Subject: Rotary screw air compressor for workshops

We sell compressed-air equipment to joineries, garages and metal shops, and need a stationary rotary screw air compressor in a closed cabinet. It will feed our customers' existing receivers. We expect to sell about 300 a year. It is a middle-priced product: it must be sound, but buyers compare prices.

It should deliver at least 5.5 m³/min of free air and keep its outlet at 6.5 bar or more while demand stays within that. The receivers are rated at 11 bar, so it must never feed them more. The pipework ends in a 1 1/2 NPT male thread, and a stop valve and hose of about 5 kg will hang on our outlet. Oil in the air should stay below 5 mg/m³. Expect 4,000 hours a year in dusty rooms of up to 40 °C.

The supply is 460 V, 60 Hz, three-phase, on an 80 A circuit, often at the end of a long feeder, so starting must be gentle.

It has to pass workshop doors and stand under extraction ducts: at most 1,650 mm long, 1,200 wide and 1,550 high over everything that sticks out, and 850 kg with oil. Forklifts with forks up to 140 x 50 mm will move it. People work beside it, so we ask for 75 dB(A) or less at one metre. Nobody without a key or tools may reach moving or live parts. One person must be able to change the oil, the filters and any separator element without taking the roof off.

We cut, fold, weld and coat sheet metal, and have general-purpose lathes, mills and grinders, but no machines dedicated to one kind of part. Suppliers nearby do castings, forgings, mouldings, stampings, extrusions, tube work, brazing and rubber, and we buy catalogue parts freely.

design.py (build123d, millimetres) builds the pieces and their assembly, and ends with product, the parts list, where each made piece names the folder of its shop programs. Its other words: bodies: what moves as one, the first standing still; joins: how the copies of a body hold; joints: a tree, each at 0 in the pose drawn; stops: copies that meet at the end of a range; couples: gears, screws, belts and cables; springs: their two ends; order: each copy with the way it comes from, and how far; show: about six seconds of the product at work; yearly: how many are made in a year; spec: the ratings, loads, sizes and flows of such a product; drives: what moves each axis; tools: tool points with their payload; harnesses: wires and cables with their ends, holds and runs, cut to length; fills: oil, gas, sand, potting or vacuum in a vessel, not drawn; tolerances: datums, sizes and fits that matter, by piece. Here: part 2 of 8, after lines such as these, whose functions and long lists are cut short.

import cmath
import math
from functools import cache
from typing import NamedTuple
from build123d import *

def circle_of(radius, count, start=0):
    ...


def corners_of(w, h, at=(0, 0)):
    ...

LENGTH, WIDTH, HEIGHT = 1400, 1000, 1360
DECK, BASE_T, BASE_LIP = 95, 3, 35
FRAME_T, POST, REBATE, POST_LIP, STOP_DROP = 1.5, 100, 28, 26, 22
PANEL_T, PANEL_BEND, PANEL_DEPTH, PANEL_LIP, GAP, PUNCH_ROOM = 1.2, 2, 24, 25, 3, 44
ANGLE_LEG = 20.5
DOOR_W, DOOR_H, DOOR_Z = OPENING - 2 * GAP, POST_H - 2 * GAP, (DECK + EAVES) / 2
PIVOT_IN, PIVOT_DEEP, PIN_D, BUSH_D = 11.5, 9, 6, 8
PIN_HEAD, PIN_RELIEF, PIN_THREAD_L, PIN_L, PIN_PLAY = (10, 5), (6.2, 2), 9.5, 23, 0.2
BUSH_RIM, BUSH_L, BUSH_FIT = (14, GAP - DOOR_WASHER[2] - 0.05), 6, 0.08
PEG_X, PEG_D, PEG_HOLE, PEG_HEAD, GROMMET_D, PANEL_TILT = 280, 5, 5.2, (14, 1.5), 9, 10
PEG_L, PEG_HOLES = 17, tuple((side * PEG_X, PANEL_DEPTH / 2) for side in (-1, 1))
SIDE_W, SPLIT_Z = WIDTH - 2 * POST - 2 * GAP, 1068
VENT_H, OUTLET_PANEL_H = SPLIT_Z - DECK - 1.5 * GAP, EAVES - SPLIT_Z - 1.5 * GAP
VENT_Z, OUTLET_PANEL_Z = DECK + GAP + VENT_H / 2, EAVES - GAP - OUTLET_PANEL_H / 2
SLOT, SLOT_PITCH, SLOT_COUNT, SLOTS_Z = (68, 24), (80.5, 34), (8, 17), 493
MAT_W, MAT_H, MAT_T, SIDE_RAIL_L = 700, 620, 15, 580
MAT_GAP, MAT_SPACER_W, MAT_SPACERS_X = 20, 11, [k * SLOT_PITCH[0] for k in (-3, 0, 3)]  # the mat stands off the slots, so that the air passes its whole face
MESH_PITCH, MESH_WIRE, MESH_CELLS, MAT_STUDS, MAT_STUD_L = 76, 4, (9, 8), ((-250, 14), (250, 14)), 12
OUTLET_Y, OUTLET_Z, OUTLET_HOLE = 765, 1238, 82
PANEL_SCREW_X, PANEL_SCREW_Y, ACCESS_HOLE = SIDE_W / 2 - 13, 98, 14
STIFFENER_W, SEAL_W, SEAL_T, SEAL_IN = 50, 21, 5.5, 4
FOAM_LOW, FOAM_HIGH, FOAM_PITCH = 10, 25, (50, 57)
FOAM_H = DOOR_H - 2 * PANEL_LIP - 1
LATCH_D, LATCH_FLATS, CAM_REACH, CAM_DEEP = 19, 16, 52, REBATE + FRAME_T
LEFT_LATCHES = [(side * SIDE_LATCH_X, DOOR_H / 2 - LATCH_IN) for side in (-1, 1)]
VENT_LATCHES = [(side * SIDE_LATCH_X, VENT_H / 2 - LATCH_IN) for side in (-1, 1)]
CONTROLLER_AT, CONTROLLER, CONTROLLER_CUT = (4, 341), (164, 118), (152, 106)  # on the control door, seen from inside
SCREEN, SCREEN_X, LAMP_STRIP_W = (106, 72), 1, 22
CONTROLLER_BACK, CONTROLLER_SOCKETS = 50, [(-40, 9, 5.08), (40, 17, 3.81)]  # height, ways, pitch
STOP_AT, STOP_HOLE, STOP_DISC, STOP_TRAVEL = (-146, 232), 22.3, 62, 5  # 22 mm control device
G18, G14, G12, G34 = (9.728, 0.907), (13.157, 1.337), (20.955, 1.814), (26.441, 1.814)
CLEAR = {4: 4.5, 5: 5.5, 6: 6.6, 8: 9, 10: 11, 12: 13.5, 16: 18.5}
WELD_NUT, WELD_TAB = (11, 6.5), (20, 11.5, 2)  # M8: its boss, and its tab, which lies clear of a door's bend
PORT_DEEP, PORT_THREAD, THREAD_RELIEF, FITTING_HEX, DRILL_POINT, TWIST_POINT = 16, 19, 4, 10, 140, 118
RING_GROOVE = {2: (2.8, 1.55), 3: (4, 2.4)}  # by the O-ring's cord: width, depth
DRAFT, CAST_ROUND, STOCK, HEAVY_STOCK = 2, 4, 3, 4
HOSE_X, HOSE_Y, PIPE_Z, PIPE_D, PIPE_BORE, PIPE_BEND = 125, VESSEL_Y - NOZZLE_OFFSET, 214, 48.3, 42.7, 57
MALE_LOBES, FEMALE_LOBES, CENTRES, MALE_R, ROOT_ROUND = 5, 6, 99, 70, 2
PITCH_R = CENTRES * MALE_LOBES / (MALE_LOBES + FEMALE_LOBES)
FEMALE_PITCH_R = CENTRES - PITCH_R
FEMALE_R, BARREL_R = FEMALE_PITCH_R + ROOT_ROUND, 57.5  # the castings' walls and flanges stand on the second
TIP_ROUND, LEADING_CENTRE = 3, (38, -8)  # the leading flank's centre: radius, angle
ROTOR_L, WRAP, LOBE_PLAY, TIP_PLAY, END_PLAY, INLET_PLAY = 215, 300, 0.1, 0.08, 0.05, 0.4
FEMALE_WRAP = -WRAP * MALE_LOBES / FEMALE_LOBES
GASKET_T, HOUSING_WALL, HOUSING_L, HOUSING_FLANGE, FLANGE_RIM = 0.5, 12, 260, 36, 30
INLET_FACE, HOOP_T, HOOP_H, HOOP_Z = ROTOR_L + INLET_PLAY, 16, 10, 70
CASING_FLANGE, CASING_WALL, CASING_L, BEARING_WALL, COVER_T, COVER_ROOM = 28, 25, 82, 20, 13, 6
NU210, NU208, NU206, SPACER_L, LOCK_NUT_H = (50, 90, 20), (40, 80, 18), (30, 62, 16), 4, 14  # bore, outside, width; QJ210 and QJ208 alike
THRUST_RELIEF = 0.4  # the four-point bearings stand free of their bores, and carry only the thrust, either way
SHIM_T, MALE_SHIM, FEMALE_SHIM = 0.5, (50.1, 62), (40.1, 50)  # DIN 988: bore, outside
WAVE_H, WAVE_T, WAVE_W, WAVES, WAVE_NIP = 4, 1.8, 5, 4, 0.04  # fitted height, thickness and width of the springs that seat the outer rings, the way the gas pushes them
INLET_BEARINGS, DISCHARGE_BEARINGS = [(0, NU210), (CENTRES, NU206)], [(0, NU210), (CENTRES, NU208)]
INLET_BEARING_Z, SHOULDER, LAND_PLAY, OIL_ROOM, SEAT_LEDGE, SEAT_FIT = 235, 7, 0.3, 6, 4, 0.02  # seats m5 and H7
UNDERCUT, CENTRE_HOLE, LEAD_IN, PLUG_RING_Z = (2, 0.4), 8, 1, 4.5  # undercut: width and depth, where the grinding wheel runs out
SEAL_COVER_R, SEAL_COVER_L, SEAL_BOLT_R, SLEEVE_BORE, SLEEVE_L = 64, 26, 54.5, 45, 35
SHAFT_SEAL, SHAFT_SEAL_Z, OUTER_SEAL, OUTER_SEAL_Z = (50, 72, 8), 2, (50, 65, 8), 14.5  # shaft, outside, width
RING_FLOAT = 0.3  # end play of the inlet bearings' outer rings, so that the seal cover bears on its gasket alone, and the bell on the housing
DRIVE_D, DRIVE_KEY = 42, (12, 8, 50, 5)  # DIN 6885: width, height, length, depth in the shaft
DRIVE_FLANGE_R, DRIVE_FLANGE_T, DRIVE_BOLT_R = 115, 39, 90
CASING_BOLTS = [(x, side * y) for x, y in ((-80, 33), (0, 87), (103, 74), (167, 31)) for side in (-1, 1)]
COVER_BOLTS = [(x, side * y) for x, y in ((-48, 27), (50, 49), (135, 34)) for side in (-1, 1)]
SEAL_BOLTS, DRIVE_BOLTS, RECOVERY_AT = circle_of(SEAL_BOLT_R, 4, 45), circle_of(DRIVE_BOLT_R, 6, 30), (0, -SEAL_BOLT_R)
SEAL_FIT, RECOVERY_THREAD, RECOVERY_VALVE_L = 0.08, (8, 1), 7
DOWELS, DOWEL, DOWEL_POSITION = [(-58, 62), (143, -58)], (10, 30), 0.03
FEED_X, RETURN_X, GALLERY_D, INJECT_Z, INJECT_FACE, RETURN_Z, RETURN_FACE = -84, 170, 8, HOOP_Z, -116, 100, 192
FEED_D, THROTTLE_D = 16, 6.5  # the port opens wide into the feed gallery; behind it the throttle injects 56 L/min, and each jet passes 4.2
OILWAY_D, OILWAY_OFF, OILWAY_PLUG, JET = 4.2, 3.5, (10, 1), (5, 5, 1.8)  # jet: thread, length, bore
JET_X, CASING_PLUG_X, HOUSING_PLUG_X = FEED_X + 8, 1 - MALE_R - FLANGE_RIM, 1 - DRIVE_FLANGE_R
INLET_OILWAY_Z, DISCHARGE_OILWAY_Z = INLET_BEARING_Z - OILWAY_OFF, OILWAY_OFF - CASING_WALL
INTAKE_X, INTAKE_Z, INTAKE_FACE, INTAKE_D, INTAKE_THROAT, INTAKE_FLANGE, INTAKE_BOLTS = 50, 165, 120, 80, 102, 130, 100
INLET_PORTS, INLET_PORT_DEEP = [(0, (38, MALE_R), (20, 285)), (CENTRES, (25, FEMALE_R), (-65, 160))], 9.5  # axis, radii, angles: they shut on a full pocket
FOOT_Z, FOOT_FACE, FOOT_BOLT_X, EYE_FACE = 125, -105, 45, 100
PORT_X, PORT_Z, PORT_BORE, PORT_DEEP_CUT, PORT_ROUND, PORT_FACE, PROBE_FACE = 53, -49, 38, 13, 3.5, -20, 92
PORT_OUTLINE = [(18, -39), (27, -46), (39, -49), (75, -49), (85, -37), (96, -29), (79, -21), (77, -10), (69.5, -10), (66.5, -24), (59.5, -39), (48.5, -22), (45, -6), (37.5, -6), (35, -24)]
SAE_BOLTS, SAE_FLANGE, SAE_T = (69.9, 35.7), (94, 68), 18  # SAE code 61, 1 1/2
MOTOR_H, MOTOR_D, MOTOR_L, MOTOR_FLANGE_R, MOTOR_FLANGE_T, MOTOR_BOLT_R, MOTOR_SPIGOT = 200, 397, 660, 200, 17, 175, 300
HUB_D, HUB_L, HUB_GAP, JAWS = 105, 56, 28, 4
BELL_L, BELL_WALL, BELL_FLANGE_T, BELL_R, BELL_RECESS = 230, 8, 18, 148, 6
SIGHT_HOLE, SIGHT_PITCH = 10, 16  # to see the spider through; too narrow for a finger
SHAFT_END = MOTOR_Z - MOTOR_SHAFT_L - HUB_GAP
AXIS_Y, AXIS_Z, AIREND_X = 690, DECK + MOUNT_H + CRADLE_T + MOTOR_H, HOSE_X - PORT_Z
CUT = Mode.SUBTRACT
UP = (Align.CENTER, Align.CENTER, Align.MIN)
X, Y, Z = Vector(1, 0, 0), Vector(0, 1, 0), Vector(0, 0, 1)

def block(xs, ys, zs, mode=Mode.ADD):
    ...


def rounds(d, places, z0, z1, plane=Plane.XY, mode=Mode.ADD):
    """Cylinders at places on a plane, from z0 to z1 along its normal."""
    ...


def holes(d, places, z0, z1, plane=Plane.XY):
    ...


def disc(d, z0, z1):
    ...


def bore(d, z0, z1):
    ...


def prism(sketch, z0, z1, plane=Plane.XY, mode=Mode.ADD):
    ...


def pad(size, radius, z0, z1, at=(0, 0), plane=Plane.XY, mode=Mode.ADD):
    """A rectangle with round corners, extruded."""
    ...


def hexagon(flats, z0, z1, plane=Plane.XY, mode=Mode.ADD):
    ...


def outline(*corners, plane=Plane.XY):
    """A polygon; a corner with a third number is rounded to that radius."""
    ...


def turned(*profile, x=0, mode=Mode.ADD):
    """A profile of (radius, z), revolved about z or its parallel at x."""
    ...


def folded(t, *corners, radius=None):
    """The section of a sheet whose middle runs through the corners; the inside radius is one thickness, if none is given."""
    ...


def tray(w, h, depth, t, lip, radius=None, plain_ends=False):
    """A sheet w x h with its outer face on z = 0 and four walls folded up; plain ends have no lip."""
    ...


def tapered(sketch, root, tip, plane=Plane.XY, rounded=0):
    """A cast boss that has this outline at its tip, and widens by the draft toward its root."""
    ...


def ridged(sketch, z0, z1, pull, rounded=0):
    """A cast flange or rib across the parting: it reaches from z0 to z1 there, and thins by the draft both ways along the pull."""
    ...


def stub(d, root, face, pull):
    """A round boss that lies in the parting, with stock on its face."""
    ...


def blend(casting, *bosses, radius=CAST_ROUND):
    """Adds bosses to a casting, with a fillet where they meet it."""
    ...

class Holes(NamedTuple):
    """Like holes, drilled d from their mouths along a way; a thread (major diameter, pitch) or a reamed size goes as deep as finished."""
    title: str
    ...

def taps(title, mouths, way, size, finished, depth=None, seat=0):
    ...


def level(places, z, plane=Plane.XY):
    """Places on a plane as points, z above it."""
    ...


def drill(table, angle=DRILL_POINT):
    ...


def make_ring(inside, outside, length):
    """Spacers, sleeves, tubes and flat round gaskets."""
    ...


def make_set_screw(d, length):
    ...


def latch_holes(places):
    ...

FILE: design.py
@cache
def make_end_angle(width, pegs=()):
    """Spot-welded inside the top or bottom wall of a door or panel, between the side lips, it gives the seal a seat all round"""
    half, top = width / 2 - PANEL_LIP - 0.2, PANEL_DEPTH - PANEL_T / 2
    with BuildPart() as angle:
        prism(folded(PANEL_T, (PANEL_T / 2, PANEL_DEPTH - ANGLE_LEG), (PANEL_T / 2, top), (PANEL_LIP - PANEL_T, top)), -half, half, Plane.YZ)
        if pegs:
            holes(PEG_HOLE, pegs, -PANEL_T, 0, Plane.XZ)
    return angle.part


def lift_off_panel(height, latches):
    tray(SIDE_W, height, PANEL_DEPTH, PANEL_T, PANEL_LIP, PANEL_BEND, plain_ends=True)
    latch_holes(latches)
    holes(PEG_HOLE, PEG_HOLES, 0, height / 2, Plane.XZ)


def make_left_panel():
    with BuildPart() as panel:
        lift_off_panel(DOOR_H, LEFT_LATCHES)
    return panel.part


def make_vent_panel():
    with BuildPart() as panel:
        lift_off_panel(VENT_H, VENT_LATCHES)
        with BuildSketch(Plane((0, SLOTS_Z - VENT_Z, 0))):
            with GridLocations(*SLOT_PITCH, *SLOT_COUNT):
                RectangleRounded(*SLOT, 8)
        extrude(amount=PANEL_T, mode=CUT)
    return panel.part


def make_outlet_panel():
    """It is screwed on by its lips, through holes in its face."""
    screws = corners_of(2 * PANEL_SCREW_X, 2 * PANEL_SCREW_Y)
    with BuildPart() as panel:
        tray(SIDE_W, OUTLET_PANEL_H, REBATE, PANEL_T, PANEL_LIP, radius=PANEL_BEND)
        holes(OUTLET_HOLE, [(WIDTH / 2 - OUTLET_Y, OUTLET_Z - OUTLET_PANEL_Z)], 0, PANEL_T)
        holes(ACCESS_HOLE, screws, 0, PANEL_T)
        holes(CLEAR[6], screws, PANEL_T, REBATE)
    return panel.part


def make_latch_rail():
    """An angle behind the outlet panel's lower lip, for the vent panel's seal and cams"""
    half = SIDE_W / 2 - POST_LIP
    with BuildPart() as rail:
        prism(folded(FRAME_T, (-28, FRAME_T / 2), (22, FRAME_T / 2), (22, 15)), -half, half, Plane.YZ)
    return rail.part


@cache
def make_mat_rail(length, studs=()):
    """Four rails, welded to the mesh, make a frame that comes off its studs for the mat to be washed"""
    top = MAT_GAP + MAT_T - PANEL_T / 2
    with BuildPart() as rail:
        prism(folded(PANEL_T, (24 if studs else 15, PANEL_T / 2), (PANEL_T / 2, PANEL_T / 2), (PANEL_T / 2, top), (-12, top)), -length / 2, length / 2, Plane.YZ)
        if studs:
            holes(CLEAR[6], studs, 0, PANEL_T)
    return rail.part


@cache
def make_mat_spacer():
    """An angle, spot-welded on a web between the slots"""
    x = (PANEL_T - MAT_SPACER_W) / 2
    with BuildPart() as spacer:
        prism(folded(PANEL_T, (MAT_SPACER_W / 2, PANEL_T / 2), (x, PANEL_T / 2), (x, MAT_GAP)), -SIDE_RAIL_L / 2, SIDE_RAIL_L / 2, Plane.XZ)
    return spacer.part


def make_mat_mesh():
    """It holds the mat against the fan's suction."""
    with BuildPart() as mesh:
        with BuildSketch():
            Rectangle(*(cells * MESH_PITCH + MESH_WIRE for cells in MESH_CELLS))
            with GridLocations(MESH_PITCH, MESH_PITCH, *MESH_CELLS):
                Rectangle(MESH_PITCH - MESH_WIRE, MESH_PITCH - MESH_WIRE, mode=CUT)
        extrude(amount=MESH_WIRE)
    return mesh.part


@cache
def make_mat_stud():
    with BuildPart() as stud:
        disc(6, 0, MAT_STUD_L)
    return stud.part


def make_filter_mat():
    with BuildPart() as mat:
        Box(MAT_W, MAT_H, MAT_T, align=UP)
    return mat.part


@cache
def make_stiffener():
    side, top = (STIFFENER_W - PANEL_T) / 2, PANEL_DEPTH - 1.5 * PANEL_T
    with BuildPart() as stiffener:
        prism(folded(PANEL_T, (-side, 0), (-side, top), (side, top), (side, 0)), -FOAM_H / 2, FOAM_H / 2, Plane.XZ)
    return stiffener.part


@cache
def make_seal_strip(side):
    """Self-adhesive sponge for a door's side of that length, mitred at both ends."""
    half = side / 2 - SEAL_IN - 0.3
    with BuildPart() as strip:
        with BuildSketch():
            Polygon((0, -half), (0, half), (-SEAL_W, half - SEAL_W), (-SEAL_W, SEAL_W - half), align=None)
        extrude(amount=SEAL_T)
    return strip.part


@cache
def make_foam(w, h, latches=()):
    """Egg-crate foam: a chequer of peaks and pits, with a flat flank from each to the next"""
    across, up, middle = round(2 * w / FOAM_PITCH[0]), round(2 * h / FOAM_PITCH[1]), (FOAM_LOW + FOAM_HIGH) / 2

    def square(i, j, share, z):
        return [(w * ((i + 0.5 + share * x / 2) / across - 0.5), h * ((j + 0.5 + share * y / 2) / up - 0.5), z) for x, y in ((-1, -1), (1, -1), (1, 1), (-1, 1))]

    tips = {(i, j): square(i, j, 0.3, FOAM_HIGH if (i + j) % 2 else FOAM_LOW) for i in range(across) for j in range(up)}
    facets = list(tips.values())
    for (i, j), tip in tips.items():
        rim = square(i, j, 1, middle)
        for k, beside in enumerate(((i - 1, j), (i, j - 1), (i + 1, j), (i, j + 1))):
            if k > 1 or beside not in tips:
                facets.append([rim[k - 1], tip[k - 1], tip[k], rim[k], *([tips[beside][k - 3], tips[beside][k - 2]] if beside in tips else [])])
    back_and_sides = Solid.make_box(w, h, middle, Plane((-w / 2, -h / 2))).faces().sort_by(Axis.Z)[:-1]
    with BuildPart() as foam:
        add(Solid(Shell([*back_and_sides, *(Face(Wire.make_polygon(facet)) for facet in facets)])), clean=False)
        if latches:
            holes(34, latches, 0, FOAM_HIGH + 1)
    return foam.part


@cache
def make_tab_nut():
    with BuildPart() as nut:
        pad(WELD_TAB[:2], 1, 0, WELD_TAB[2], (3, 0))
        disc(WELD_NUT[0], 0, WELD_NUT[1])
        bore(8, 0, WELD_NUT[1])
    return nut.part


@cache
def make_hinge_pin():
    """Screwed through a weld nut from inside the door; its plain end is the pivot"""
    r, neck, relief = (PIN_D - PIN_PLAY) / 2, PIN_RELIEF[0] / 2, PIN_RELIEF[1]
    with BuildPart() as pin:
        hexagon(PIN_HEAD[0], 0, PIN_HEAD[1])
        turned((0, 0), (neck, 0), (neck, -relief), (4, -relief), (4, 0.8 - PIN_THREAD_L), (3.2, -PIN_THREAD_L), (r, -PIN_THREAD_L - 0.25), (r, 1 - PIN_L), (r - 1, -PIN_L), (0, -PIN_L))
    return pin.part


@cache
def make_hinge_bush():
    with BuildPart() as bush:
        disc(BUSH_RIM[0], 0, BUSH_RIM[1])
        disc(BUSH_D + BUSH_FIT, -BUSH_L, 0)
        chamfer(bush.edges().group_by(Axis.Z)[0], 0.5)
        bore(PIN_D, -BUSH_L, GAP)
    return bush.part


@cache
def make_peg():
    """Its head is projection-welded on a panel's lower angle"""
    r, (head, high) = PEG_D / 2, PEG_HEAD
    with BuildPart() as peg:
        turned((0, high), (head / 2, high), (head / 2, 0), (r, 0), (r, 3 - PEG_L), (r - 1, -PEG_L), (0, -PEG_L))
    return peg.part


@cache
def make_grommet():
    with BuildPart() as grommet:
        disc(14, 0, GAP)
        disc(GROMMET_D, -BASE_T, 0)
        turned((0, -BASE_T), (GROMMET_D / 2 + 0.6, -BASE_T), (GROMMET_D / 2 - 0.3, -BASE_T - 2), (0, -BASE_T - 2))
        bore(PEG_D, -BASE_T - 2, GAP)
    return grommet.part


@cache
def make_latch_body():
    with BuildPart() as body:
        disc(LATCH_D, 0, CAM_DEEP - 0.1)
        block((-LATCH_FLATS / 2, LATCH_FLATS / 2), (-LATCH_D, LATCH_D), (0, CAM_DEEP), Mode.INTERSECT)
        turned((0, 0), (15, 0), (15, -2), (13, -4), (0, -4))
        bore(10.1, -4, CAM_DEEP)
    return body.part


@cache
def make_latch_handle():
    """A round head with the keyway, and a lever that hangs down and outward."""
    with BuildPart() as handle:
        with BuildSketch(Plane.YZ) as lever:
            Polygon((-8, -6), (-20, -6), (-46, -25), (-43, -31), (-19, -14), (-8, -14), align=None)
            fillet(lever.vertices(), 2.5)
        extrude(amount=6.5, both=True)
        turned((0, -20), (10, -20), (13, -17.5), (14, -4.1), (5, -4.1), (5, CAM_DEEP), (0, CAM_DEEP))
        turned((7, -20), (8, -20), (8, -19), (7, -19), mode=CUT)
        block((-1, 1), (-4.5, 4.5), (-20, -12), CUT)
        block((-3.5, 3.5), (-3.5, 3.5), (CAM_DEEP, CAM_DEEP + 2.8))
        bore(5, CAM_DEEP - 9, CAM_DEEP + 3)
    return handle.part


@cache
def make_latch_cam():
    with BuildPart() as cam:
        pad((CAM_REACH + 11, 21), 4, 0, 3, ((CAM_REACH - 11) / 2, 0))
        with BuildSketch(Plane.YZ.offset(15)):  # ramps that draw the door onto its seal
            Polygon((4, 0), (11, 0), (11, 2.3), align=None)
            mirror(about=Plane.YZ)
        extrude(amount=CAM_REACH, dir=X, mode=CUT)
        turned((CAM_REACH - 6, 0), (CAM_REACH + 1, 0), (CAM_REACH + 1, 2.3), mode=CUT)
        block((-3.55, 3.55), (-3.55, 3.55), (0, 3), CUT)
    return cam.part


def make_controller():
    (w, h), (cut_w, cut_h) = CONTROLLER, CONTROLLER_CUT
    with BuildPart() as case:
        pad(CONTROLLER, 3, -6, 0)
        chamfer(case.edges().group_by(Axis.Z)[0], 0.8)
        pad((cut_w - 1, cut_h - 1), 2, 0, CONTROLLER_BACK - 12)
        pad(SCREEN, 1, -6, -4, (SCREEN_X, 0), mode=CUT)
        pad((LAMP_STRIP_W, h - 4), 1, -6, -5, (2 + (LAMP_STRIP_W - w) / 2, 0), mode=CUT)
        with Locations(((w - LAMP_STRIP_W) / 2 - 2, 0, -6)), GridLocations(5, 0, 4, 1):  # flutes, opposite the lamps
            Box(1.5, h, 1, mode=CUT)
        for y, ways, pitch in CONTROLLER_SOCKETS:
            pad((ways * pitch + 5, 3 * pitch + 4), 1, CONTROLLER_BACK - 12, CONTROLLER_BACK, (0, y))
            pad((ways * pitch + 1, 3 * pitch), 0.2, CONTROLLER_BACK - 9, CONTROLLER_BACK, (0, y), mode=CUT)
            with Locations((0, y, CONTROLLER_BACK - 9)), GridLocations(pitch, 0, ways, 1):
                Box(1, 1, 7, align=UP)
    return case.part


def make_screen():
    with BuildPart() as screen:
        pad(SCREEN, 1, -5.5, -4, (SCREEN_X, 0))
    return screen.part


def make_lamp_strip():
    x = 2 + (LAMP_STRIP_W - CONTROLLER[0]) / 2
    with BuildPart() as strip:
        pad((LAMP_STRIP_W, CONTROLLER[1] - 4), 1, -6, -5, (x, 0))
        for y in (-30, -10, 10, 30):
            pad((12, 4), 1, -6.8, -6, (x, y))
    return strip.part


def make_controller_clamp():
    cut_w, cut_h = CONTROLLER_CUT
    with BuildPart() as clamp:
        pad(CONTROLLER, 3, PANEL_T, 10)
        pad((cut_w - 1, cut_h - 1), 2, PANEL_T, 10, mode=CUT)
    return clamp.part


def make_stop_body():
    with BuildPart() as body:
        disc(29.5, 0, 11)
        fillet(body.edges().group_by(Axis.Z)[-1], 1.2)
        disc(22, -13, 0)
        bore(18.2, 10 - STOP_TRAVEL, 11)
    return body.part


def make_stop_head():
    with BuildPart() as head:
        disc(40, 19, 33)
        fillet(head.edges().group_by(Axis.Z)[-1], 5)
        disc(18, 10, 19)
        with BuildSketch(Plane.XY.offset(33)):  # the arrows of the twist release
            for angle in (0, 120, 240):
                SlotArc(Edge.make_circle(12, start_angle=angle, end_angle=angle + 80), 1.6)
        extrude(amount=-0.7, mode=CUT)
    return head.part


def make_stop_contacts():
    with BuildPart() as contacts:
        pad((29.5, 29.5), 2, -19, -13)
        block((-10, 10), (-19, 19), (-47, -19))
    return contacts.part


def make_keys():
    """The two latch keys on their ring, hung over the stop button."""
    with BuildPart() as keys:
        Torus(22, 0.8)
        for angle in (-6, 22):
            with BuildSketch(Plane(Rot(Z=angle) * Pos(0, -30, -1) * Rot(Z=-angle / 2))):
                Circle(7.2)
                Rectangle(4, 9, align=(Align.CENTER, Align.MIN))
                Rectangle(7, 42, align=(Align.CENTER, Align.MAX))
                with Locations(*[(3.5, -y) for y in (22, 29, 36)]):
                    RegularPolygon(2, 4, mode=CUT)
            extrude(amount=2)
    return keys.part


# ======== Rotors
# Their lobes are finish-milled and matched in pairs, where a profile grinder would finish them
def handover():
    """Close to the housing's cusp the male tip meets the female lobe's round edge, which then sweeps down the trailing flank.
    Gives the direction of their common normal, the male rotor's turn at that moment, and its turn when the edge lies in the root."""
    apart, tip = TIP_ROUND + ROOT_ROUND, MALE_R - TIP_ROUND
    a, b, c = 4 * FEMALE_PITCH_R * CENTRES, apart * (CENTRES + FEMALE_PITCH_R), apart**2 + PITCH_R**2 - tip**2
    normal = -math.acos((b + math.sqrt(b**2 - a * c)) / a)
    turn = cmath.phase(PITCH_R + cmath.rect(2 * FEMALE_PITCH_R * math.cos(normal) - apart, normal))
    return normal, turn, turn + (math.pi + 2 * normal) * FEMALE_LOBES / MALE_LOBES


def trailing_flank(lobe, count=32):
    """Points of the envelope of the female lobe's edge, from the root round to the tip."""
    last, _, root_turn = handover()
    normals = [(last + math.pi / 2) * math.sqrt(k / (count - 1)) - math.pi / 2 for k in range(count)]
    contacts = [PITCH_R + cmath.rect(2 * FEMALE_PITCH_R * math.cos(normal) - ROOT_ROUND, normal) for normal in normals]
    points = [contact * cmath.rect(1, ((math.pi + 2 * normal) * FEMALE_LOBES + lobe * math.tau) / MALE_LOBES - root_turn) for contact, normal in zip(contacts, normals)]
    return [(point.real, point.imag) for point in points]


def lobe_arcs():
    """The rest of a male lobe as arcs (centre, radius, first and last direction of the outward normal), in complex numbers:
    root round, tip, leading flank, root round, root land. A hollow arc has a negative radius; the root rounds are centred on the pitch circle."""
    normal, turn, root_turn = handover()
    tip, leading = complex(MALE_R - TIP_ROUND), cmath.rect(LEADING_CENTRE[0], math.radians(LEADING_CENTRE[1]))
    leading_r = abs(tip - leading) + TIP_ROUND
    spread = math.acos((PITCH_R**2 + abs(leading) ** 2 - (leading_r + ROOT_ROUND) ** 2) / (2 * PITCH_R * abs(leading)))
    behind, ahead = cmath.rect(PITCH_R, -root_turn), cmath.rect(PITCH_R, cmath.phase(leading) + spread)
    normals = [normal - turn, *map(cmath.phase, (tip - leading, ahead - leading, ahead)), math.tau / MALE_LOBES - root_turn]
    circles = [(tip, TIP_ROUND), (leading, leading_r), (ahead, -ROOT_ROUND), (0, PITCH_R - ROOT_ROUND)]
    return [(behind, -ROOT_ROUND, -root_turn, -root_turn - math.pi / 2), *((*circle, first, last) for circle, first, last in zip(circles, normals, normals[1:]))]


def male_point(centre, radius, normal, lobe):
    point = (centre + cmath.rect(radius, normal)) * cmath.rect(1, lobe * math.tau / MALE_LOBES)
    return point.real, point.imag


def female_point(centre, radius, normal, lobe):
    """The point of the flute that this point of the lobe touches, when its normal runs through the pitch point."""
    way = cmath.rect(1, normal)
    turn = normal + math.asin((centre / way).imag / PITCH_R)
    contact = (centre + (radius + LOBE_PLAY) * way) * cmath.rect(1, -turn)
    point = (contact - CENTRES) * cmath.rect(1, -(turn * MALE_LOBES + lobe * math.tau) / FEMALE_LOBES)
    return point.real, point.imag


def crest_point(centre, radius, normal, lobe):
    """The same on a root round, which touches all at once, when its centre is the pitch point."""
    turn = cmath.phase(centre)
    contact = (centre + cmath.rect(radius + LOBE_PLAY, normal)) * cmath.rect(1, -turn)
    point = (contact - CENTRES) * cmath.rect(1, -(turn * MALE_LOBES + lobe * math.tau) / FEMALE_LOBES)
    return point.real, point.imag


def along(point, arc, lobe, count=3):
    centre, radius, first, last = arc
    return [point(centre, radius, first + (last - first) * k / (count - 1), lobe) for k in range(count)]


def shaft_seat(d, shoulder, end):
    """A ground seat from its shoulder, where it is undercut, to its lead-in."""
    r, way, (wide, deep) = d / 2, math.copysign(1, end - shoulder), UNDERCUT
    return [(r - deep, shoulder), (r - deep, shoulder + way * wide), (r, shoulder + way * wide), (r, end - way * LEAD_IN), (r - LEAD_IN / 2, end)]


def centre_hole(end):
    return [(CENTRE_HOLE / 2, end), (0, end - math.copysign(CENTRE_HOLE * math.cos(math.radians(30)), end))]


def nut_thread(bearing):
    """Where the lock nut's thread starts, at the rotor's end, and where it runs into its relief."""
    face = -CASING_WALL - 2 * bearing[2] - SPACER_L
    return face - LOCK_NUT_H - 2, face - 2


def discharge_journal(bearing):
    """Sealing land, seat of the roller and thrust bearings, and the lock nut's thread."""
    r, land, (end, relief) = bearing[0] / 2, (bearing[0] + SHOULDER) / 2, nut_thread(bearing)
    turned((0, 1), (land, 1), (land, -CASING_WALL), *shaft_seat(2 * r + SEAT_FIT, -CASING_WALL, end)[:3], (r + SEAT_FIT / 2, relief + 3), (r - 1.2, relief + 3), (r - 1.2, relief),
           (r, relief), (r, end + 1), (r - 1, end), *centre_hole(end))


def inlet_journal(*seats):
    """The land and the seats (diameter, end) that follow it."""
    land, shoulders = (seats[0][0] + SHOULDER) / 2, [INLET_BEARING_Z, *(end for _, end in seats)]
    turned((0, ROTOR_L - 1), (land, ROTOR_L - 1), (land, INLET_BEARING_Z),
           *[corner for (d, end), shoulder in zip(seats, shoulders) for corner in shaft_seat(d + SEAT_FIT, shoulder, end)], *centre_hole(shoulders[-1]))


MALE_SEATS = [(NU210[0], INLET_BEARING_Z + NU210[2]), (SLEEVE_BORE, SHAFT_END - HUB_L), (DRIVE_D, SHAFT_END)]
FEMALE_SEATS = [(NU206[0], INLET_BEARING_Z + NU206[2] + 1)]
KEYSEAT = Plane((0, DRIVE_D / 2 - DRIVE_KEY[3], SHAFT_END - HUB_L / 2), x_dir=Z, z_dir=Y)


def male_profile():
    with BuildSketch(Plane.XY.offset(END_PLAY)) as profile:
        with BuildLine():
            for lobe in range(MALE_LOBES):
                Spline(*trailing_flank(lobe))
                for arc in lobe_arcs():
                    ThreePointArc(*along(male_point, arc, lobe))
        make_face()
    return profile.sketch.face()


def make_male_rotor():
    key_w, _, key_l, key_deep = DRIVE_KEY
    with BuildPart() as rotor:
        add(Solid.extrude_linear_with_rotation(male_profile(), (0, 0, END_PLAY), (0, 0, ROTOR_L), WRAP))
        discharge_journal(NU210)
        inlet_journal(*MALE_SEATS)
        with BuildSketch(KEYSEAT):
            SlotOverall(key_l, key_w)
        extrude(amount=key_deep, mode=CUT)
    return rotor.part


def female_profile():
    """The flutes are the envelope of the whole male lobe, so both flanks seal with the same play."""
    behind, *flanks, ahead, root = lobe_arcs()
    normal, _, root_turn = handover()
    edge = (*behind[:3], -math.pi - normal - root_turn)
    with BuildSketch(Plane.XY.offset(END_PLAY)) as profile:
        with BuildLine():
            for lobe in range(FEMALE_LOBES):
                ThreePointArc(*along(crest_point, edge, lobe))
                for flank in flanks:
                    Spline(*along(female_point, flank, lobe, 32))
                ThreePointArc(*along(crest_point, ahead, lobe))
                ThreePointArc(*along(female_point, root, lobe))
        make_face()
    return profile.sketch.face()


def make_female_rotor():
    """It takes a tenth of the torque, 290 N along the lobes or about 140 MPa on an oil film, so the flanks stay unhardened."""
    with BuildPart() as rotor:
        add(Solid.extrude_linear_with_rotation(female_profile(), (0, 0, END_PLAY), (0, 0, ROTOR_L), FEMALE_WRAP))
        discharge_journal(NU208)
        inlet_journal(*FEMALE_SEATS)
    return rotor.part


@cache
def make_outer_ring(bearing, balls=False):
    d, outside, width = bearing
    mean, roller = (d + outside) / 4, (outside - d) / 4
    with BuildPart() as ring:
        disc(outside, 0, width)
        chamfer(ring.edges().filter_by(GeomType.CIRCLE), 1)
        if balls:
            bore(2 * mean + 0.6 * roller, 0, width)
            with Locations((0, 0, width / 2)):
                Torus(mean, 0.6 * roller + 0.05, mode=CUT)
        else:
            bore(2 * mean + roller + 0.06, 0, width)
    return ring.part


@cache
def make_inner_ring(bearing, balls=False):
    """With its cage and rolling elements."""
    d, outside, width = bearing
    mean, roller = (d + outside) / 4, (outside - d) / 4
    with BuildPart() as ring:
        disc(2 * mean + 0.24 * roller, 0.1 * width, 0.9 * width)
        disc(2 * mean - 0.8 * roller, 0, width)
        bore(d, 0, width)
        with Locations((0, 0, width / 2)), PolarLocations(mean, 14):
            if balls:
                Sphere(0.6 * roller)
            else:
                Cylinder(roller / 2, 0.66 * width)
    return ring.part


def make_male_inner_spacer():
    return make_ring(NU210[0] + 0.1, NU210[0] + 10, SPACER_L - SHIM_T)


def make_male_outer_spacer():
    return make_ring(NU210[1] - 10, NU210[1] - 0.2, SPACER_L)


def make_female_inner_spacer():
    return make_ring(NU208[0] + 0.1, NU208[0] + 10, SPACER_L - SHIM_T)


def make_female_outer_spacer():
    return make_ring(NU208[1] - 10, NU208[1] - 0.2, SPACER_L)

def make_wave_spring(bearing):
    """Two nested turns, which cling in the bore and take up what the widths of bearings and gasket differ by."""
    outside, rise = bearing[1] / 2, WAVE_H + WAVE_NIP - WAVE_T
    rims = [Edge.make_spline([Vector(*at, rise * math.sin(k * math.pi / 8) ** 2) for k, at in enumerate(circle_of(r, 8 * WAVES))], periodic=True) for r in (outside - WAVE_W, outside)]
    with BuildPart() as spring:
        add(Solid.extrude(Face.make_surface_from_curves(*rims), Z * WAVE_T))
    return spring.part


def make_lock_nut(d, outside):
    with BuildPart() as nut:
        turned((d / 2, 0), (d / 2 + 6, 0), (outside / 2, 2), (outside / 2, LOCK_NUT_H), (d / 2, LOCK_NUT_H))
        with PolarLocations(outside / 2, 4):
            Box(5, 6, LOCK_NUT_H, align=UP, mode=CUT)
    return nut.part


def make_shaft_seal(sizes):
    shaft, outside, width = sizes[0] / 2, (sizes[1] + SEAL_FIT) / 2, sizes[2]
    with BuildPart() as seal:
        turned((shaft + 2, width), (outside, width), (outside, 0), (outside - 3, 0), (outside - 3, width - 2.5), (shaft + 3, width - 2.5), (shaft + 3, 0.5), (shaft + 1.5, 0.5), (shaft, 2))
    return seal.part


def make_drive_key():
    width, height, length, _ = DRIVE_KEY
    with BuildPart() as key:
        with BuildSketch():
            SlotOverall(length, width)
        extrude(amount=height)
    return key.part


# ======== Airend castings
TOP = Plane((0, 0, 0), x_dir=Z, z_dir=Y)  # the airend from above: (z, x)


def oval(male_r, female_r):
    """Two circles on the rotors' axes, and their tangents."""
    lean = (male_r - female_r) / CENTRES
    rise = math.sqrt(1 - lean**2)
    with BuildSketch() as plan:
        with BuildLine():
            male = ThreePointArc((male_r * lean, male_r * rise), (-male_r, 0), (male_r * lean, -male_r * rise))
            female = ThreePointArc((CENTRES + female_r * lean, -female_r * rise), (CENTRES + female_r, 0), (CENTRES + female_r * lean, female_r * rise))
            Line(male @ 1, female @ 0)
            Line(female @ 1, male @ 0)
        make_face()
    return plan.sketch


def twin(male_r, female_r, waist):
    """Two circles on the rotors' axes, which meet in a radius."""
    x = (CENTRES**2 + (male_r + waist) ** 2 - (female_r + waist) ** 2) / (2 * CENTRES)
    middle, axis = Vector(x, math.sqrt((male_r + waist) ** 2 - x**2)), X * CENTRES
    (a, b, _), (c, d, _) = middle.normalized() * male_r, axis + (middle - axis).normalized() * female_r
    with BuildSketch() as plan:
        with BuildLine():
            male = ThreePointArc((a, b), (-male_r, 0), (a, -b))
            female = ThreePointArc((c, -d), (CENTRES + female_r, 0), (c, d))
            RadiusArc(male @ 1, female @ 0, waist)
            RadiusArc(female @ 1, male @ 0, waist)
        make_face()
    return plan.sketch


def merged(first, second, radius):
    """Two outlines as one, with a radius where they cross."""
    with BuildSketch() as plan:
        add([first, second])
        fillet([corner for corner in plan.vertices() if max(shape.wire().distance_to(corner) for shape in (first, second)) < 0.01], radius)
    return plan.sketch


def ribbed(sketch, *galleries):
    """An outline with a rib round each oil gallery."""
    for x in galleries:
        way = math.copysign(1, x)
        sketch = merged(sketch, outline((x - way * 25, -17), (x + way * 12, -10, 9), (x + way * 12, 10, 9), (x - way * 25, 17)), 8)
    return sketch


def joint_outline():
    return oval(MALE_R + FLANGE_RIM, BARREL_R + FLANGE_RIM)


def cover_outline():
    return ribbed(oval(NU210[1] / 2 + BEARING_WALL, NU208[1] / 2 + BEARING_WALL), RETURN_X)


def patch(size, radius, at=(0, 0)):
    """The outline of a boss: a rounded rectangle, or without a size a circle."""
    with BuildSketch() as plan:
        with Locations(at):
            RectangleRounded(*size, radius) if size else Circle(radius)
    return plan.sketch


def face_off(plane):
    """Machines away all that stands beyond a plane."""
    split(bisect_by=plane, keep=Keep.BOTTOM)


def seat_profile(bearing, rotor_face, floor, mouth):
    """The shaft's passage, an oil room behind the bearing, its H7 seat and a lead-in."""
    land, r, way = (bearing[0] + SHOULDER + LAND_PLAY) / 2, bearing[1] / 2, math.copysign(1, mouth - floor)
    room = floor - way * OIL_ROOM
    return [(land, rotor_face), (land, room), (r - SEAT_LEDGE, room), (r - SEAT_LEDGE, floor), (r, floor), (r, mouth - way * LEAD_IN), (r + LEAD_IN, mouth)]


def bearing_seats(bearings, rotor_face, floor, mouth):
    for x, bearing in bearings:
        turned((0, rotor_face), *seat_profile(bearing, rotor_face, floor, mouth), (0, mouth), x=x, mode=CUT)


def oilway(face, z):
    """Across the feed gallery, through a jet, to the oil rooms of both bearings; a plug shuts its mouth."""
    return [taps("oilway plug", [(face, 0, z)], X, OILWAY_PLUG, 10, JET_X - face - 1, seat=12), taps("jet", [(JET_X - 1, 0, z)], X, JET[0], JET[1] + 3),
            Holes("oilway", [(JET_X, 0, z)], X, OILWAY_D, CENTRES - 22 - JET_X)]


HOUSING_HOLES = [
    taps("casing screws", level(CASING_BOLTS, GASKET_T), Z, 12, 20),
    Holes("dowels", level(DOWELS, GASKET_T), Z, DOWEL[0], DOWEL[1] / 2 + 1, reamed=DOWEL[0]),
    taps("bell screws", level(DRIVE_BOLTS, HOUSING_L), -Z, 12, 20),
    taps("seal cover screws", level(SEAL_BOLTS, HOUSING_L), -Z, 8, 16),
    taps("recovery valve", level([RECOVERY_AT], HOUSING_L), -Z, RECOVERY_THREAD, RECOVERY_VALVE_L + 3),
    Holes("seal recovery", level([RECOVERY_AT], HOUSING_L), -Z, 4, HOUSING_L - INLET_FACE - 5),
    Holes("bearing drain", [(CENTRES, 24, INLET_BEARING_Z - OIL_ROOM)], -Z, 5, 9),
    taps("intake screws", level(corners_of(INTAKE_BOLTS, INTAKE_BOLTS, (INTAKE_Z, INTAKE_X)), INTAKE_FACE, TOP), -Y, 10, 18),
    taps("eye bolt", [(INTAKE_X, EYE_FACE, HOOP_Z)], -Y, 10, 20, seat=32),
    taps("foot bolts", [(INTAKE_X + side * FOOT_BOLT_X, FOOT_FACE, FOOT_Z) for side in (-1, 1)], Y, 12, 21),
    taps("oil port", [(INJECT_FACE, 0, INJECT_Z)], X, G34, PORT_THREAD),
    Holes("oil passage", [(INJECT_FACE + PORT_THREAD, 0, INJECT_Z)], X, FEED_D, FEED_X + 3 - INJECT_FACE - PORT_THREAD),
    Holes("injection hole", [(FEED_X, 0, INJECT_Z)], X, THROTTLE_D, 2 - MALE_R - FEED_X),
    taps("scavenge port", [(RETURN_FACE, 0, RETURN_Z)], -X, G18, 9),
    Holes("return hole", [(RETURN_FACE - 9, 0, RETURN_Z)], -X, 5, RETURN_FACE - 7 - CENTRES - FEMALE_R),
    Holes("feed gallery", [(FEED_X, 0, GASKET_T)], Z, GALLERY_D, INLET_OILWAY_Z + 5),
    Holes("return gallery", [(RETURN_X, 0, GASKET_T)], Z, GALLERY_D, RETURN_Z + 5),
    *oilway(HOUSING_PLUG_X, INLET_OILWAY_Z),
]


@cache
def housing_pattern():
    """The housing's outside as cast; it parts through both rotors' axes."""
    front, back, male, female = GASKET_T - 2 * STOCK, HOUSING_L + 2 * STOCK, MALE_R + HOUSING_WALL, BARREL_R + HOUSING_WALL
    with BuildPart() as casting:
        prism(ribbed(twin(male, female, 12), FEED_X, RETURN_X), HOUSING_FLANGE / 2, HOUSING_L - DRIVE_FLANGE_T / 2)
        blend(casting, ridged(joint_outline(), front, HOUSING_FLANGE, Y, 3))
        blend(casting, ridged(twin(DRIVE_FLANGE_R, BARREL_R + FLANGE_RIM + 4, 30), HOUSING_L - DRIVE_FLANGE_T, back, Y, 3))
        hoop = ribbed(oval(male + HOOP_H, female + HOOP_H), FEED_X - HOOP_H, RETURN_X + HOOP_H)
        blend(casting, ridged(hoop, HOOP_Z - HOOP_T / 2, HOOP_Z + HOOP_T / 2, Y, 2.5), radius=3)
        blend(casting, tapered(patch((INTAKE_FLANGE + 16, INTAKE_FLANGE), 15, (INTAKE_Z + 8, INTAKE_X)), 30, INTAKE_FACE + HEAVY_STOCK, TOP))
        blend(casting, *[tapered(patch((60, 36), 10, (FOOT_Z, INTAKE_X + side * FOOT_BOLT_X)), -40, FOOT_FACE - HEAVY_STOCK, TOP) for side in (-1, 1)])
        blend(casting, tapered(patch(None, 14, (HOOP_Z, INTAKE_X)), 40, EYE_FACE + STOCK, TOP), radius=3)
        blend(casting, stub(44, (-MALE_R, 0, INJECT_Z), (INJECT_FACE, 0, INJECT_Z), Y), radius=3)
        blend(casting, stub(20, (RETURN_X, 0, RETURN_Z), (RETURN_FACE, 0, RETURN_Z), Y), radius=3)
    return casting.part


def inlet_port(x, radii, angles):
    """A sector of a ring round the rotor's end face."""
    way = Vector(1, 0).rotate(Axis.Z, angles[0])
    with BuildPart() as port:
        with BuildSketch(Plane((x, 0, INLET_FACE + INLET_PORT_DEEP), x_dir=way, z_dir=way.cross(Z))):
            with Locations((radii[1] + HEAVY_STOCK, 0)):
                RectangleRounded(radii[1] + HEAVY_STOCK - radii[0], INLET_PORT_DEEP + 2 * HEAVY_STOCK, 3, align=Align.MAX)
        revolve(axis=Axis((x, 0, 0), Z), revolution_arc=angles[1] - angles[0])
        fillet((port.faces().filter_by(GeomType.PLANE) - port.faces().filter_by(Plane.XY)).edges(), 2.5)
    return port.part


@cache
def housing_core():
    """Both bores, the bearings' holes, and the inlet: down onto the rotors, and on round their end faces."""
    front, back, chamber = GASKET_T - 3 * HEAVY_STOCK, HOUSING_L + 3 * HEAVY_STOCK, INTAKE_FLANGE - 2 * HOUSING_WALL
    with BuildPart() as core:
        prism(twin(MALE_R - HEAVY_STOCK, FEMALE_R - HEAVY_STOCK, CAST_ROUND), front, INLET_FACE - HEAVY_STOCK)
        fillet(core.edges().group_by(Axis.Z)[-1], 3)
        for x, (d, outside, _) in INLET_BEARINGS:
            land, seat, floor = (d + SHOULDER) / 2 - HEAVY_STOCK, outside / 2 - HEAVY_STOCK, INLET_BEARING_Z + HEAVY_STOCK
            turned((0, ROTOR_L / 2), (land, ROTOR_L / 2), (land, floor, 3), (seat, floor, 3), (seat, back), (0, back), x=x)
        for port in INLET_PORTS:
            add(inlet_port(*port))
        with BuildPart() as inlet:
            pad((chamber + 6, chamber), 25, 20, INTAKE_FACE - 28, (INTAKE_Z + 3, INTAKE_X), TOP)
            fillet(inlet.faces().sort_by(Axis.Y)[-1].edges(), CAST_ROUND)
            rounds(INTAKE_THROAT, [(INTAKE_Z, INTAKE_X)], 50, INTAKE_FACE + 2 * HEAVY_STOCK, TOP)
    return core.part


ROTOR_BORES = [(0, 2 * (MALE_R + TIP_PLAY)), (CENTRES, 2 * FEMALE_R)]
HOUSING_FACES = [Plane(at, z_dir=way) for at, way in ((Z * GASKET_T, -Z), (Z * HOUSING_L, Z), (Y * INTAKE_FACE, Y), (X * INJECT_FACE, -X), (X * RETURN_FACE, X))]
HOUSING_FEET = ((INTAKE_X - 75, INTAKE_X + 75), (FOOT_FACE - 10, FOOT_FACE), (FOOT_Z - 40, FOOT_Z + 40))


def make_rotor_housing():
    with BuildPart() as housing:
        add(housing_pattern())
        add(housing_core(), mode=CUT)
        for face in HOUSING_FACES:
            face_off(face)
        block(*HOUSING_FEET, CUT)
        for x, d in ROTOR_BORES:
            holes(d, [(x, 0)], 0, INLET_FACE)
        bearing_seats(INLET_BEARINGS, INLET_FACE, INLET_BEARING_Z, HOUSING_L)
        drill(HOUSING_HOLES, TWIST_POINT)
    return housing.part


OUTLET_DROP = PIPE_Z - AXIS_Z
PORT = Plane((0, OUTLET_DROP, PORT_Z), x_dir=Y, z_dir=X)
PORT_THROAT, PORT_PAD_TOP = ((45, -38), 18), OUTLET_DROP + SAE_FLANGE[1] / 2 + 3
CASING_DRILLINGS = [
    Holes("casing screws", level(CASING_BOLTS, -CASING_FLANGE), Z, CLEAR[12], CASING_FLANGE + 1, seat=20),
    Holes("feed gallery", [(FEED_X, 0, 0)], -Z, GALLERY_D, -DISCHARGE_OILWAY_Z),
    Holes("return gallery", [(RETURN_X, 0, 0)], -Z, GALLERY_D, CASING_L + HEAVY_STOCK),
]
CASING_HOLES = [
    Holes("dowels", level(DOWELS, 0), -Z, DOWEL[0] - 0.2, CASING_FLANGE + 4, CASING_FLANGE + 4, reamed=DOWEL[0] + 0.02),
    taps("end cover screws", level(COVER_BOLTS, -CASING_L), Z, 8, 14),  # one of them ends over the discharge passage
    taps("flange screws", level(corners_of(*SAE_BOLTS[::-1]), PORT_FACE, PORT), X, 12, 20),
    taps("probe port", level([(0, 0)], PROBE_FACE, PORT), -X, G14, 20, 23),
    *oilway(CASING_PLUG_X, DISCHARGE_OILWAY_Z),
]


@cache
def casing_pattern():
    """As cast, with its joint face on the parting; a leg leads down to the discharge flange."""
    low, high, face, side = OUTLET_DROP - SAE_FLANGE[1] / 2, OUTLET_DROP + SAE_FLANGE[1] / 2, PORT_FACE - STOCK, PROBE_FACE - 6
    with BuildPart() as casting:
        add(tapered(merged(joint_outline(), outline((face - 11, -60), (face - 11, high - 12, 10), (60, high - 12), (60, -60)), 8), HEAVY_STOCK, -CASING_FLANGE - 2, rounded=3))
        blend(casting, tapered(cover_outline(), -CASING_FLANGE, -CASING_L - HEAVY_STOCK))
        blend(casting, tapered(outline((20, -30), (20, high - 4, 10), (0, high - 4), (0, low + 2), (side, low + 2, 25), (side, -30)), HEAVY_STOCK, 3 - CASING_L, rounded=CAST_ROUND))
        blend(casting, tapered(outline((face, high, 5), (face, low, 5), (11, low, 5), (11, high, 5)), HEAVY_STOCK, PORT_Z - SAE_FLANGE[0] / 2 - 1, rounded=CAST_ROUND), radius=3)
        blend(casting, tapered(patch((20, 30), 4, (PROBE_FACE + STOCK - 10, OUTLET_DROP)), HEAVY_STOCK, PORT_Z - 16, rounded=3), radius=3)
    return casting.part


@cache
def casing_core():
    """From the port, between the bearings and down the leg."""
    floor, half = OUTLET_DROP - PORT_BORE / 2 - 3, 22
    with BuildPart() as core:
        prism(outline((PORT_X, -15, 8), (PORT_X - half, -47, 15), (PORT_X - half, floor, 8), (PORT_X + half, floor, 15), (PORT_X + half, -47, 15)), PORT_Z - 7, -10)
        fillet(core.edges().filter_by(Plane.XY), CAST_ROUND)
        with BuildPart() as branch:
            rounds(PORT_BORE, [(0, 0)], PORT_FACE - 3 * HEAVY_STOCK, PORT_X + half - 1, PORT)
            fillet(branch.edges().sort_by(Axis.X)[-1], 10)
        rounds(PORT_THROAT[1], PORT_THROAT[:1], -20, 2 * HEAVY_STOCK)
    return core.part


def discharge_port():
    return outline(*[(*corner, PORT_ROUND) for corner in PORT_OUTLINE])


THRUST_BORES = [(x, outside + THRUST_RELIEF, -CASING_WALL - width - SPACER_L / 2) for x, (_, outside, width) in DISCHARGE_BEARINGS]  # axis, diameter, floor


def make_discharge_casing():
    with BuildPart() as casing:
        add(casing_pattern())
        add(casing_core(), mode=CUT)
        face_off(Plane.XY)
        block((-LENGTH, LENGTH), (-MALE_R, MALE_R), (-CASING_L, -2 * CASING_L), CUT)
        block((PORT_FACE, -LENGTH), (PORT_PAD_TOP, -LENGTH), (0, -2 * CASING_L), CUT)
        block((PROBE_FACE, LENGTH), (OUTLET_DROP + 20, -LENGTH), (0, -2 * CASING_L), CUT)
        bearing_seats(DISCHARGE_BEARINGS, 0, -CASING_WALL, -CASING_L)
        for x, d, floor in THRUST_BORES:
            holes(d, [(x, 0)], floor, -CASING_L)
        prism(discharge_port(), -PORT_DEEP_CUT, 0, mode=CUT)
        drill(CASING_HOLES)
        drill(CASING_DRILLINGS, TWIST_POINT)
    return casing.part


def make_casing_gasket():
    with BuildPart() as gasket:
        prism(joint_outline(), 0, GASKET_T)
        for x, d in ROTOR_BORES:
            holes(d + 1, [(x, 0)], 0, GASKET_T)
        prism(discharge_port(), 0, GASKET_T, mode=CUT)
        holes(CLEAR[12], CASING_BOLTS, 0, GASKET_T)
        holes(DOWEL[0] + 0.5, DOWELS + [(FEED_X, 0), (RETURN_X, 0)], 0, GASKET_T)
    return gasket.part


# Each spigot of the end cover: its axis, diameter, and reach to the wave spring
COVER_SPIGOTS = [(x, outside - 0.4, CASING_L + GASKET_T - CASING_WALL - 2 * width - SPACER_L - WAVE_H) for x, (_, outside, width) in DISCHARGE_BEARINGS]
COVER_CHANNEL = (10, 5)  # width, depth
COVER_HOLES = [Holes("screws", level(COVER_BOLTS, -COVER_T), Z, CLEAR[8], COVER_T + 1, seat=15)]


@cache
def end_cover_pattern():
    """As cast; it parts at the floor of the lock nuts' rooms."""
    (_, male, _), (_, female, reach) = COVER_SPIGOTS
    with BuildPart() as casting:
        add([tapered(cover_outline(), -COVER_ROOM, STOCK), tapered(cover_outline(), -COVER_ROOM, -COVER_T - 2, rounded=2)])
        blend(casting, *[tapered(patch(None, d / 2 - 3, (x, 0)), -COVER_T, -COVER_T - COVER_ROOM - 2, rounded=2.5) for x, d, _ in COVER_SPIGOTS], radius=3)
        blend(casting, tapered(twin(male / 2 + STOCK + 5, female / 2 + STOCK + 5, 6), 0, reach + STOCK), radius=3)
        for x, d, _ in COVER_SPIGOTS:
            add(tapered(patch(None, d / 2 - 7, (x, 0)), reach + STOCK, -COVER_ROOM, rounded=CAST_ROUND), mode=CUT)
    return casting.part


def make_end_cover():
    """Its spigots load the outer rings through the wave springs; a channel leads the bearings' oil to the return gallery."""
    wide, deep = COVER_CHANNEL
    with BuildPart() as kept:
        block((-LENGTH, LENGTH), (-LENGTH, LENGTH), (-LENGTH, 0))
        for x, d, reach in COVER_SPIGOTS:
            rounds(d, [(x, 0)], 0, reach)
    with BuildPart() as cover:
        add(end_cover_pattern())
        add(kept.part, mode=Mode.INTERSECT)
        with BuildSketch(Plane((RETURN_X / 2, 0, -deep))):
            SlotCenterToCenter(RETURN_X, wide)
        extrude(amount=CASING_L, mode=CUT)
        drill(COVER_HOLES)
    return cover.part


def make_cover_gasket():
    with BuildPart() as gasket:
        prism(cover_outline(), 0, GASKET_T)
        for x, (_, outside, _) in DISCHARGE_BEARINGS:
            holes(outside + 1, [(x, 0)], 0, GASKET_T)
        holes(CLEAR[8], COVER_BOLTS + [(RETURN_X, 0)], 0, GASKET_T)
    return gasket.part


SEAL_SHOULDER = SHAFT_SEAL_Z + SHAFT_SEAL[2]
RECOVERY_Z = (SEAL_SHOULDER + OUTER_SEAL_Z + 0.5) / 2
SEAL_COVER_HOLES = [
    Holes("screws", level(SEAL_BOLTS, 0), Z, CLEAR[8], SEAL_COVER_L + 1),
    Holes("recovery", level([RECOVERY_AT], 0), Z, 4, RECOVERY_Z + 2),
    taps("recovery, across", [(0, -SEAL_COVER_R, RECOVERY_Z)], Y, 4, 7, SEAL_COVER_R + 1 - OUTER_SEAL[1] / 2),
]


def make_seal_cover():
    """Centred in the bearing's bore; its rim centres the bell. Each seal is pressed home on a shoulder of its own. Oil that passes the inner lip is sucked back to the inlet,
    through a check valve that keeps the vessel's pressure from between the lips after a stop."""
    spigot, rim, low = NU210[1] / 2 - 0.02, SEAL_COVER_R - 0.04, INLET_BEARING_Z + NU210[2] + RING_FLOAT - HOUSING_L - GASKET_T
    lip, seat, outer, back = SHAFT_SEAL[0] / 2 + 1, SHAFT_SEAL[1] / 2, OUTER_SEAL[1] / 2, OUTER_SEAL_Z + OUTER_SEAL[2]
    with BuildPart() as cover:
        turned((spigot - 5, low), (spigot - 0.5, low), (spigot, low + LEAD_IN), (spigot, 0), (rim, 0), (rim, SEAL_COVER_L - 2), (rim - 1, SEAL_COVER_L), (lip, SEAL_COVER_L),
               (lip, back), (outer, back), (outer, SEAL_SHOULDER + 0.7), (outer + 0.3, SEAL_SHOULDER), (seat, SEAL_SHOULDER), (seat, 0), (seat + 1, -3))
        drill(SEAL_COVER_HOLES)
    return cover.part


def make_seal_gasket():
    with BuildPart() as gasket:
        add(make_ring(NU210[1] + 1, 2 * SEAL_COVER_R - 1, GASKET_T))
        holes(CLEAR[8], SEAL_BOLTS, 0, GASKET_T)
        holes(5, [RECOVERY_AT], 0, GASKET_T)
    return gasket.part


def ring_groove(r, z, cord):
    """The corners of an O-ring's groove in a piston of radius r, upward: it squeezes the cord by a fifth, and is three quarters full."""
    wide, deep = RING_GROOVE[cord]
    return [(r, z - wide / 2), (r - deep, z - wide / 2), (r - deep, z + wide / 2), (r, z + wide / 2)]


def make_bearing_plug():
    """Shuts the female inlet bearing's bore, under the bell."""
    r, length = NU206[1] / 2 - 0.04, HOUSING_L - INLET_BEARING_Z - NU206[2]
    with BuildPart() as plug:
        turned((0, 3), (r - 3.5, 3), (r - 3.5, RING_FLOAT), (r - 0.5, RING_FLOAT), (r, RING_FLOAT + LEAD_IN), *ring_groove(r, PLUG_RING_Z, 2), (r, length), (0, length))
    return plug.part


@cache
def make_oilway_plug():
    """DIN 906."""
    return make_set_screw(OILWAY_PLUG[0], 8)


@cache
def make_jet():
    d, length, orifice = JET
    with BuildPart() as jet:
        add(make_set_screw(d, length))
        bore(orifice, -length, 0)
    return jet.part


def make_recovery_valve():
    with BuildPart() as valve:
        add(make_set_screw(RECOVERY_THREAD[0], RECOVERY_VALVE_L))
        bore(2.5, -RECOVERY_VALVE_L, 0)
    return valve.part


def make_eye_bolt():
    """DIN 580 M10."""
    with BuildPart() as bolt:
        turned((0, -17), (4.1, -17), (5, -16.1), (5, 0), (12.5, 0), (12.5, 3.6), (2.8, 8), (0, 8))
        with Locations(Pos(0, 0, 22.5) * Rot(X=90)):
            Torus(17.5, 5)
    return bolt.part


# ======== Drive
BELL_BACK = BELL_L - BELL_FLANGE_T
BELL_HOLES = [Holes("airend screws", level(DRIVE_BOLTS, 0), Z, CLEAR[12], BELL_FLANGE_T + 1),
              Holes("motor bolts", level(circle_of(MOTOR_BOLT_R, 4, 45), BELL_BACK), Z, CLEAR[16], BELL_FLANGE_T + 1),
              Holes("sight holes", [(BELL_R - 10, u * SIGHT_PITCH / 2, BELL_L / 2 + v * SIGHT_PITCH) for u in (-1, 1) for v in range(-3, 3)], -X, SIGHT_HOLE, 26)]
# What the lathe takes off, each from one (radius, z) to another: both ends, the pilot bore, the IEC 200 B5 recess, and the seats of the screws' heads
BELL_CUTS = [((0, -20), (2 * BELL_R, 0)), ((0, BELL_L), (2 * BELL_R, BELL_L + 20)), ((0, 0), (SEAL_COVER_R, BELL_L)), ((0, BELL_L - BELL_RECESS), (MOTOR_SPIGOT / 2, BELL_L)),
             ((0, BELL_FLANGE_T), (DRIVE_BOLT_R + 11, BELL_L)), ((BELL_R + 7, BELL_BACK - 2 * HEAVY_STOCK), (2 * BELL_R, BELL_BACK)), ((MOTOR_FLANGE_R, 0), (2 * BELL_R, BELL_L))]
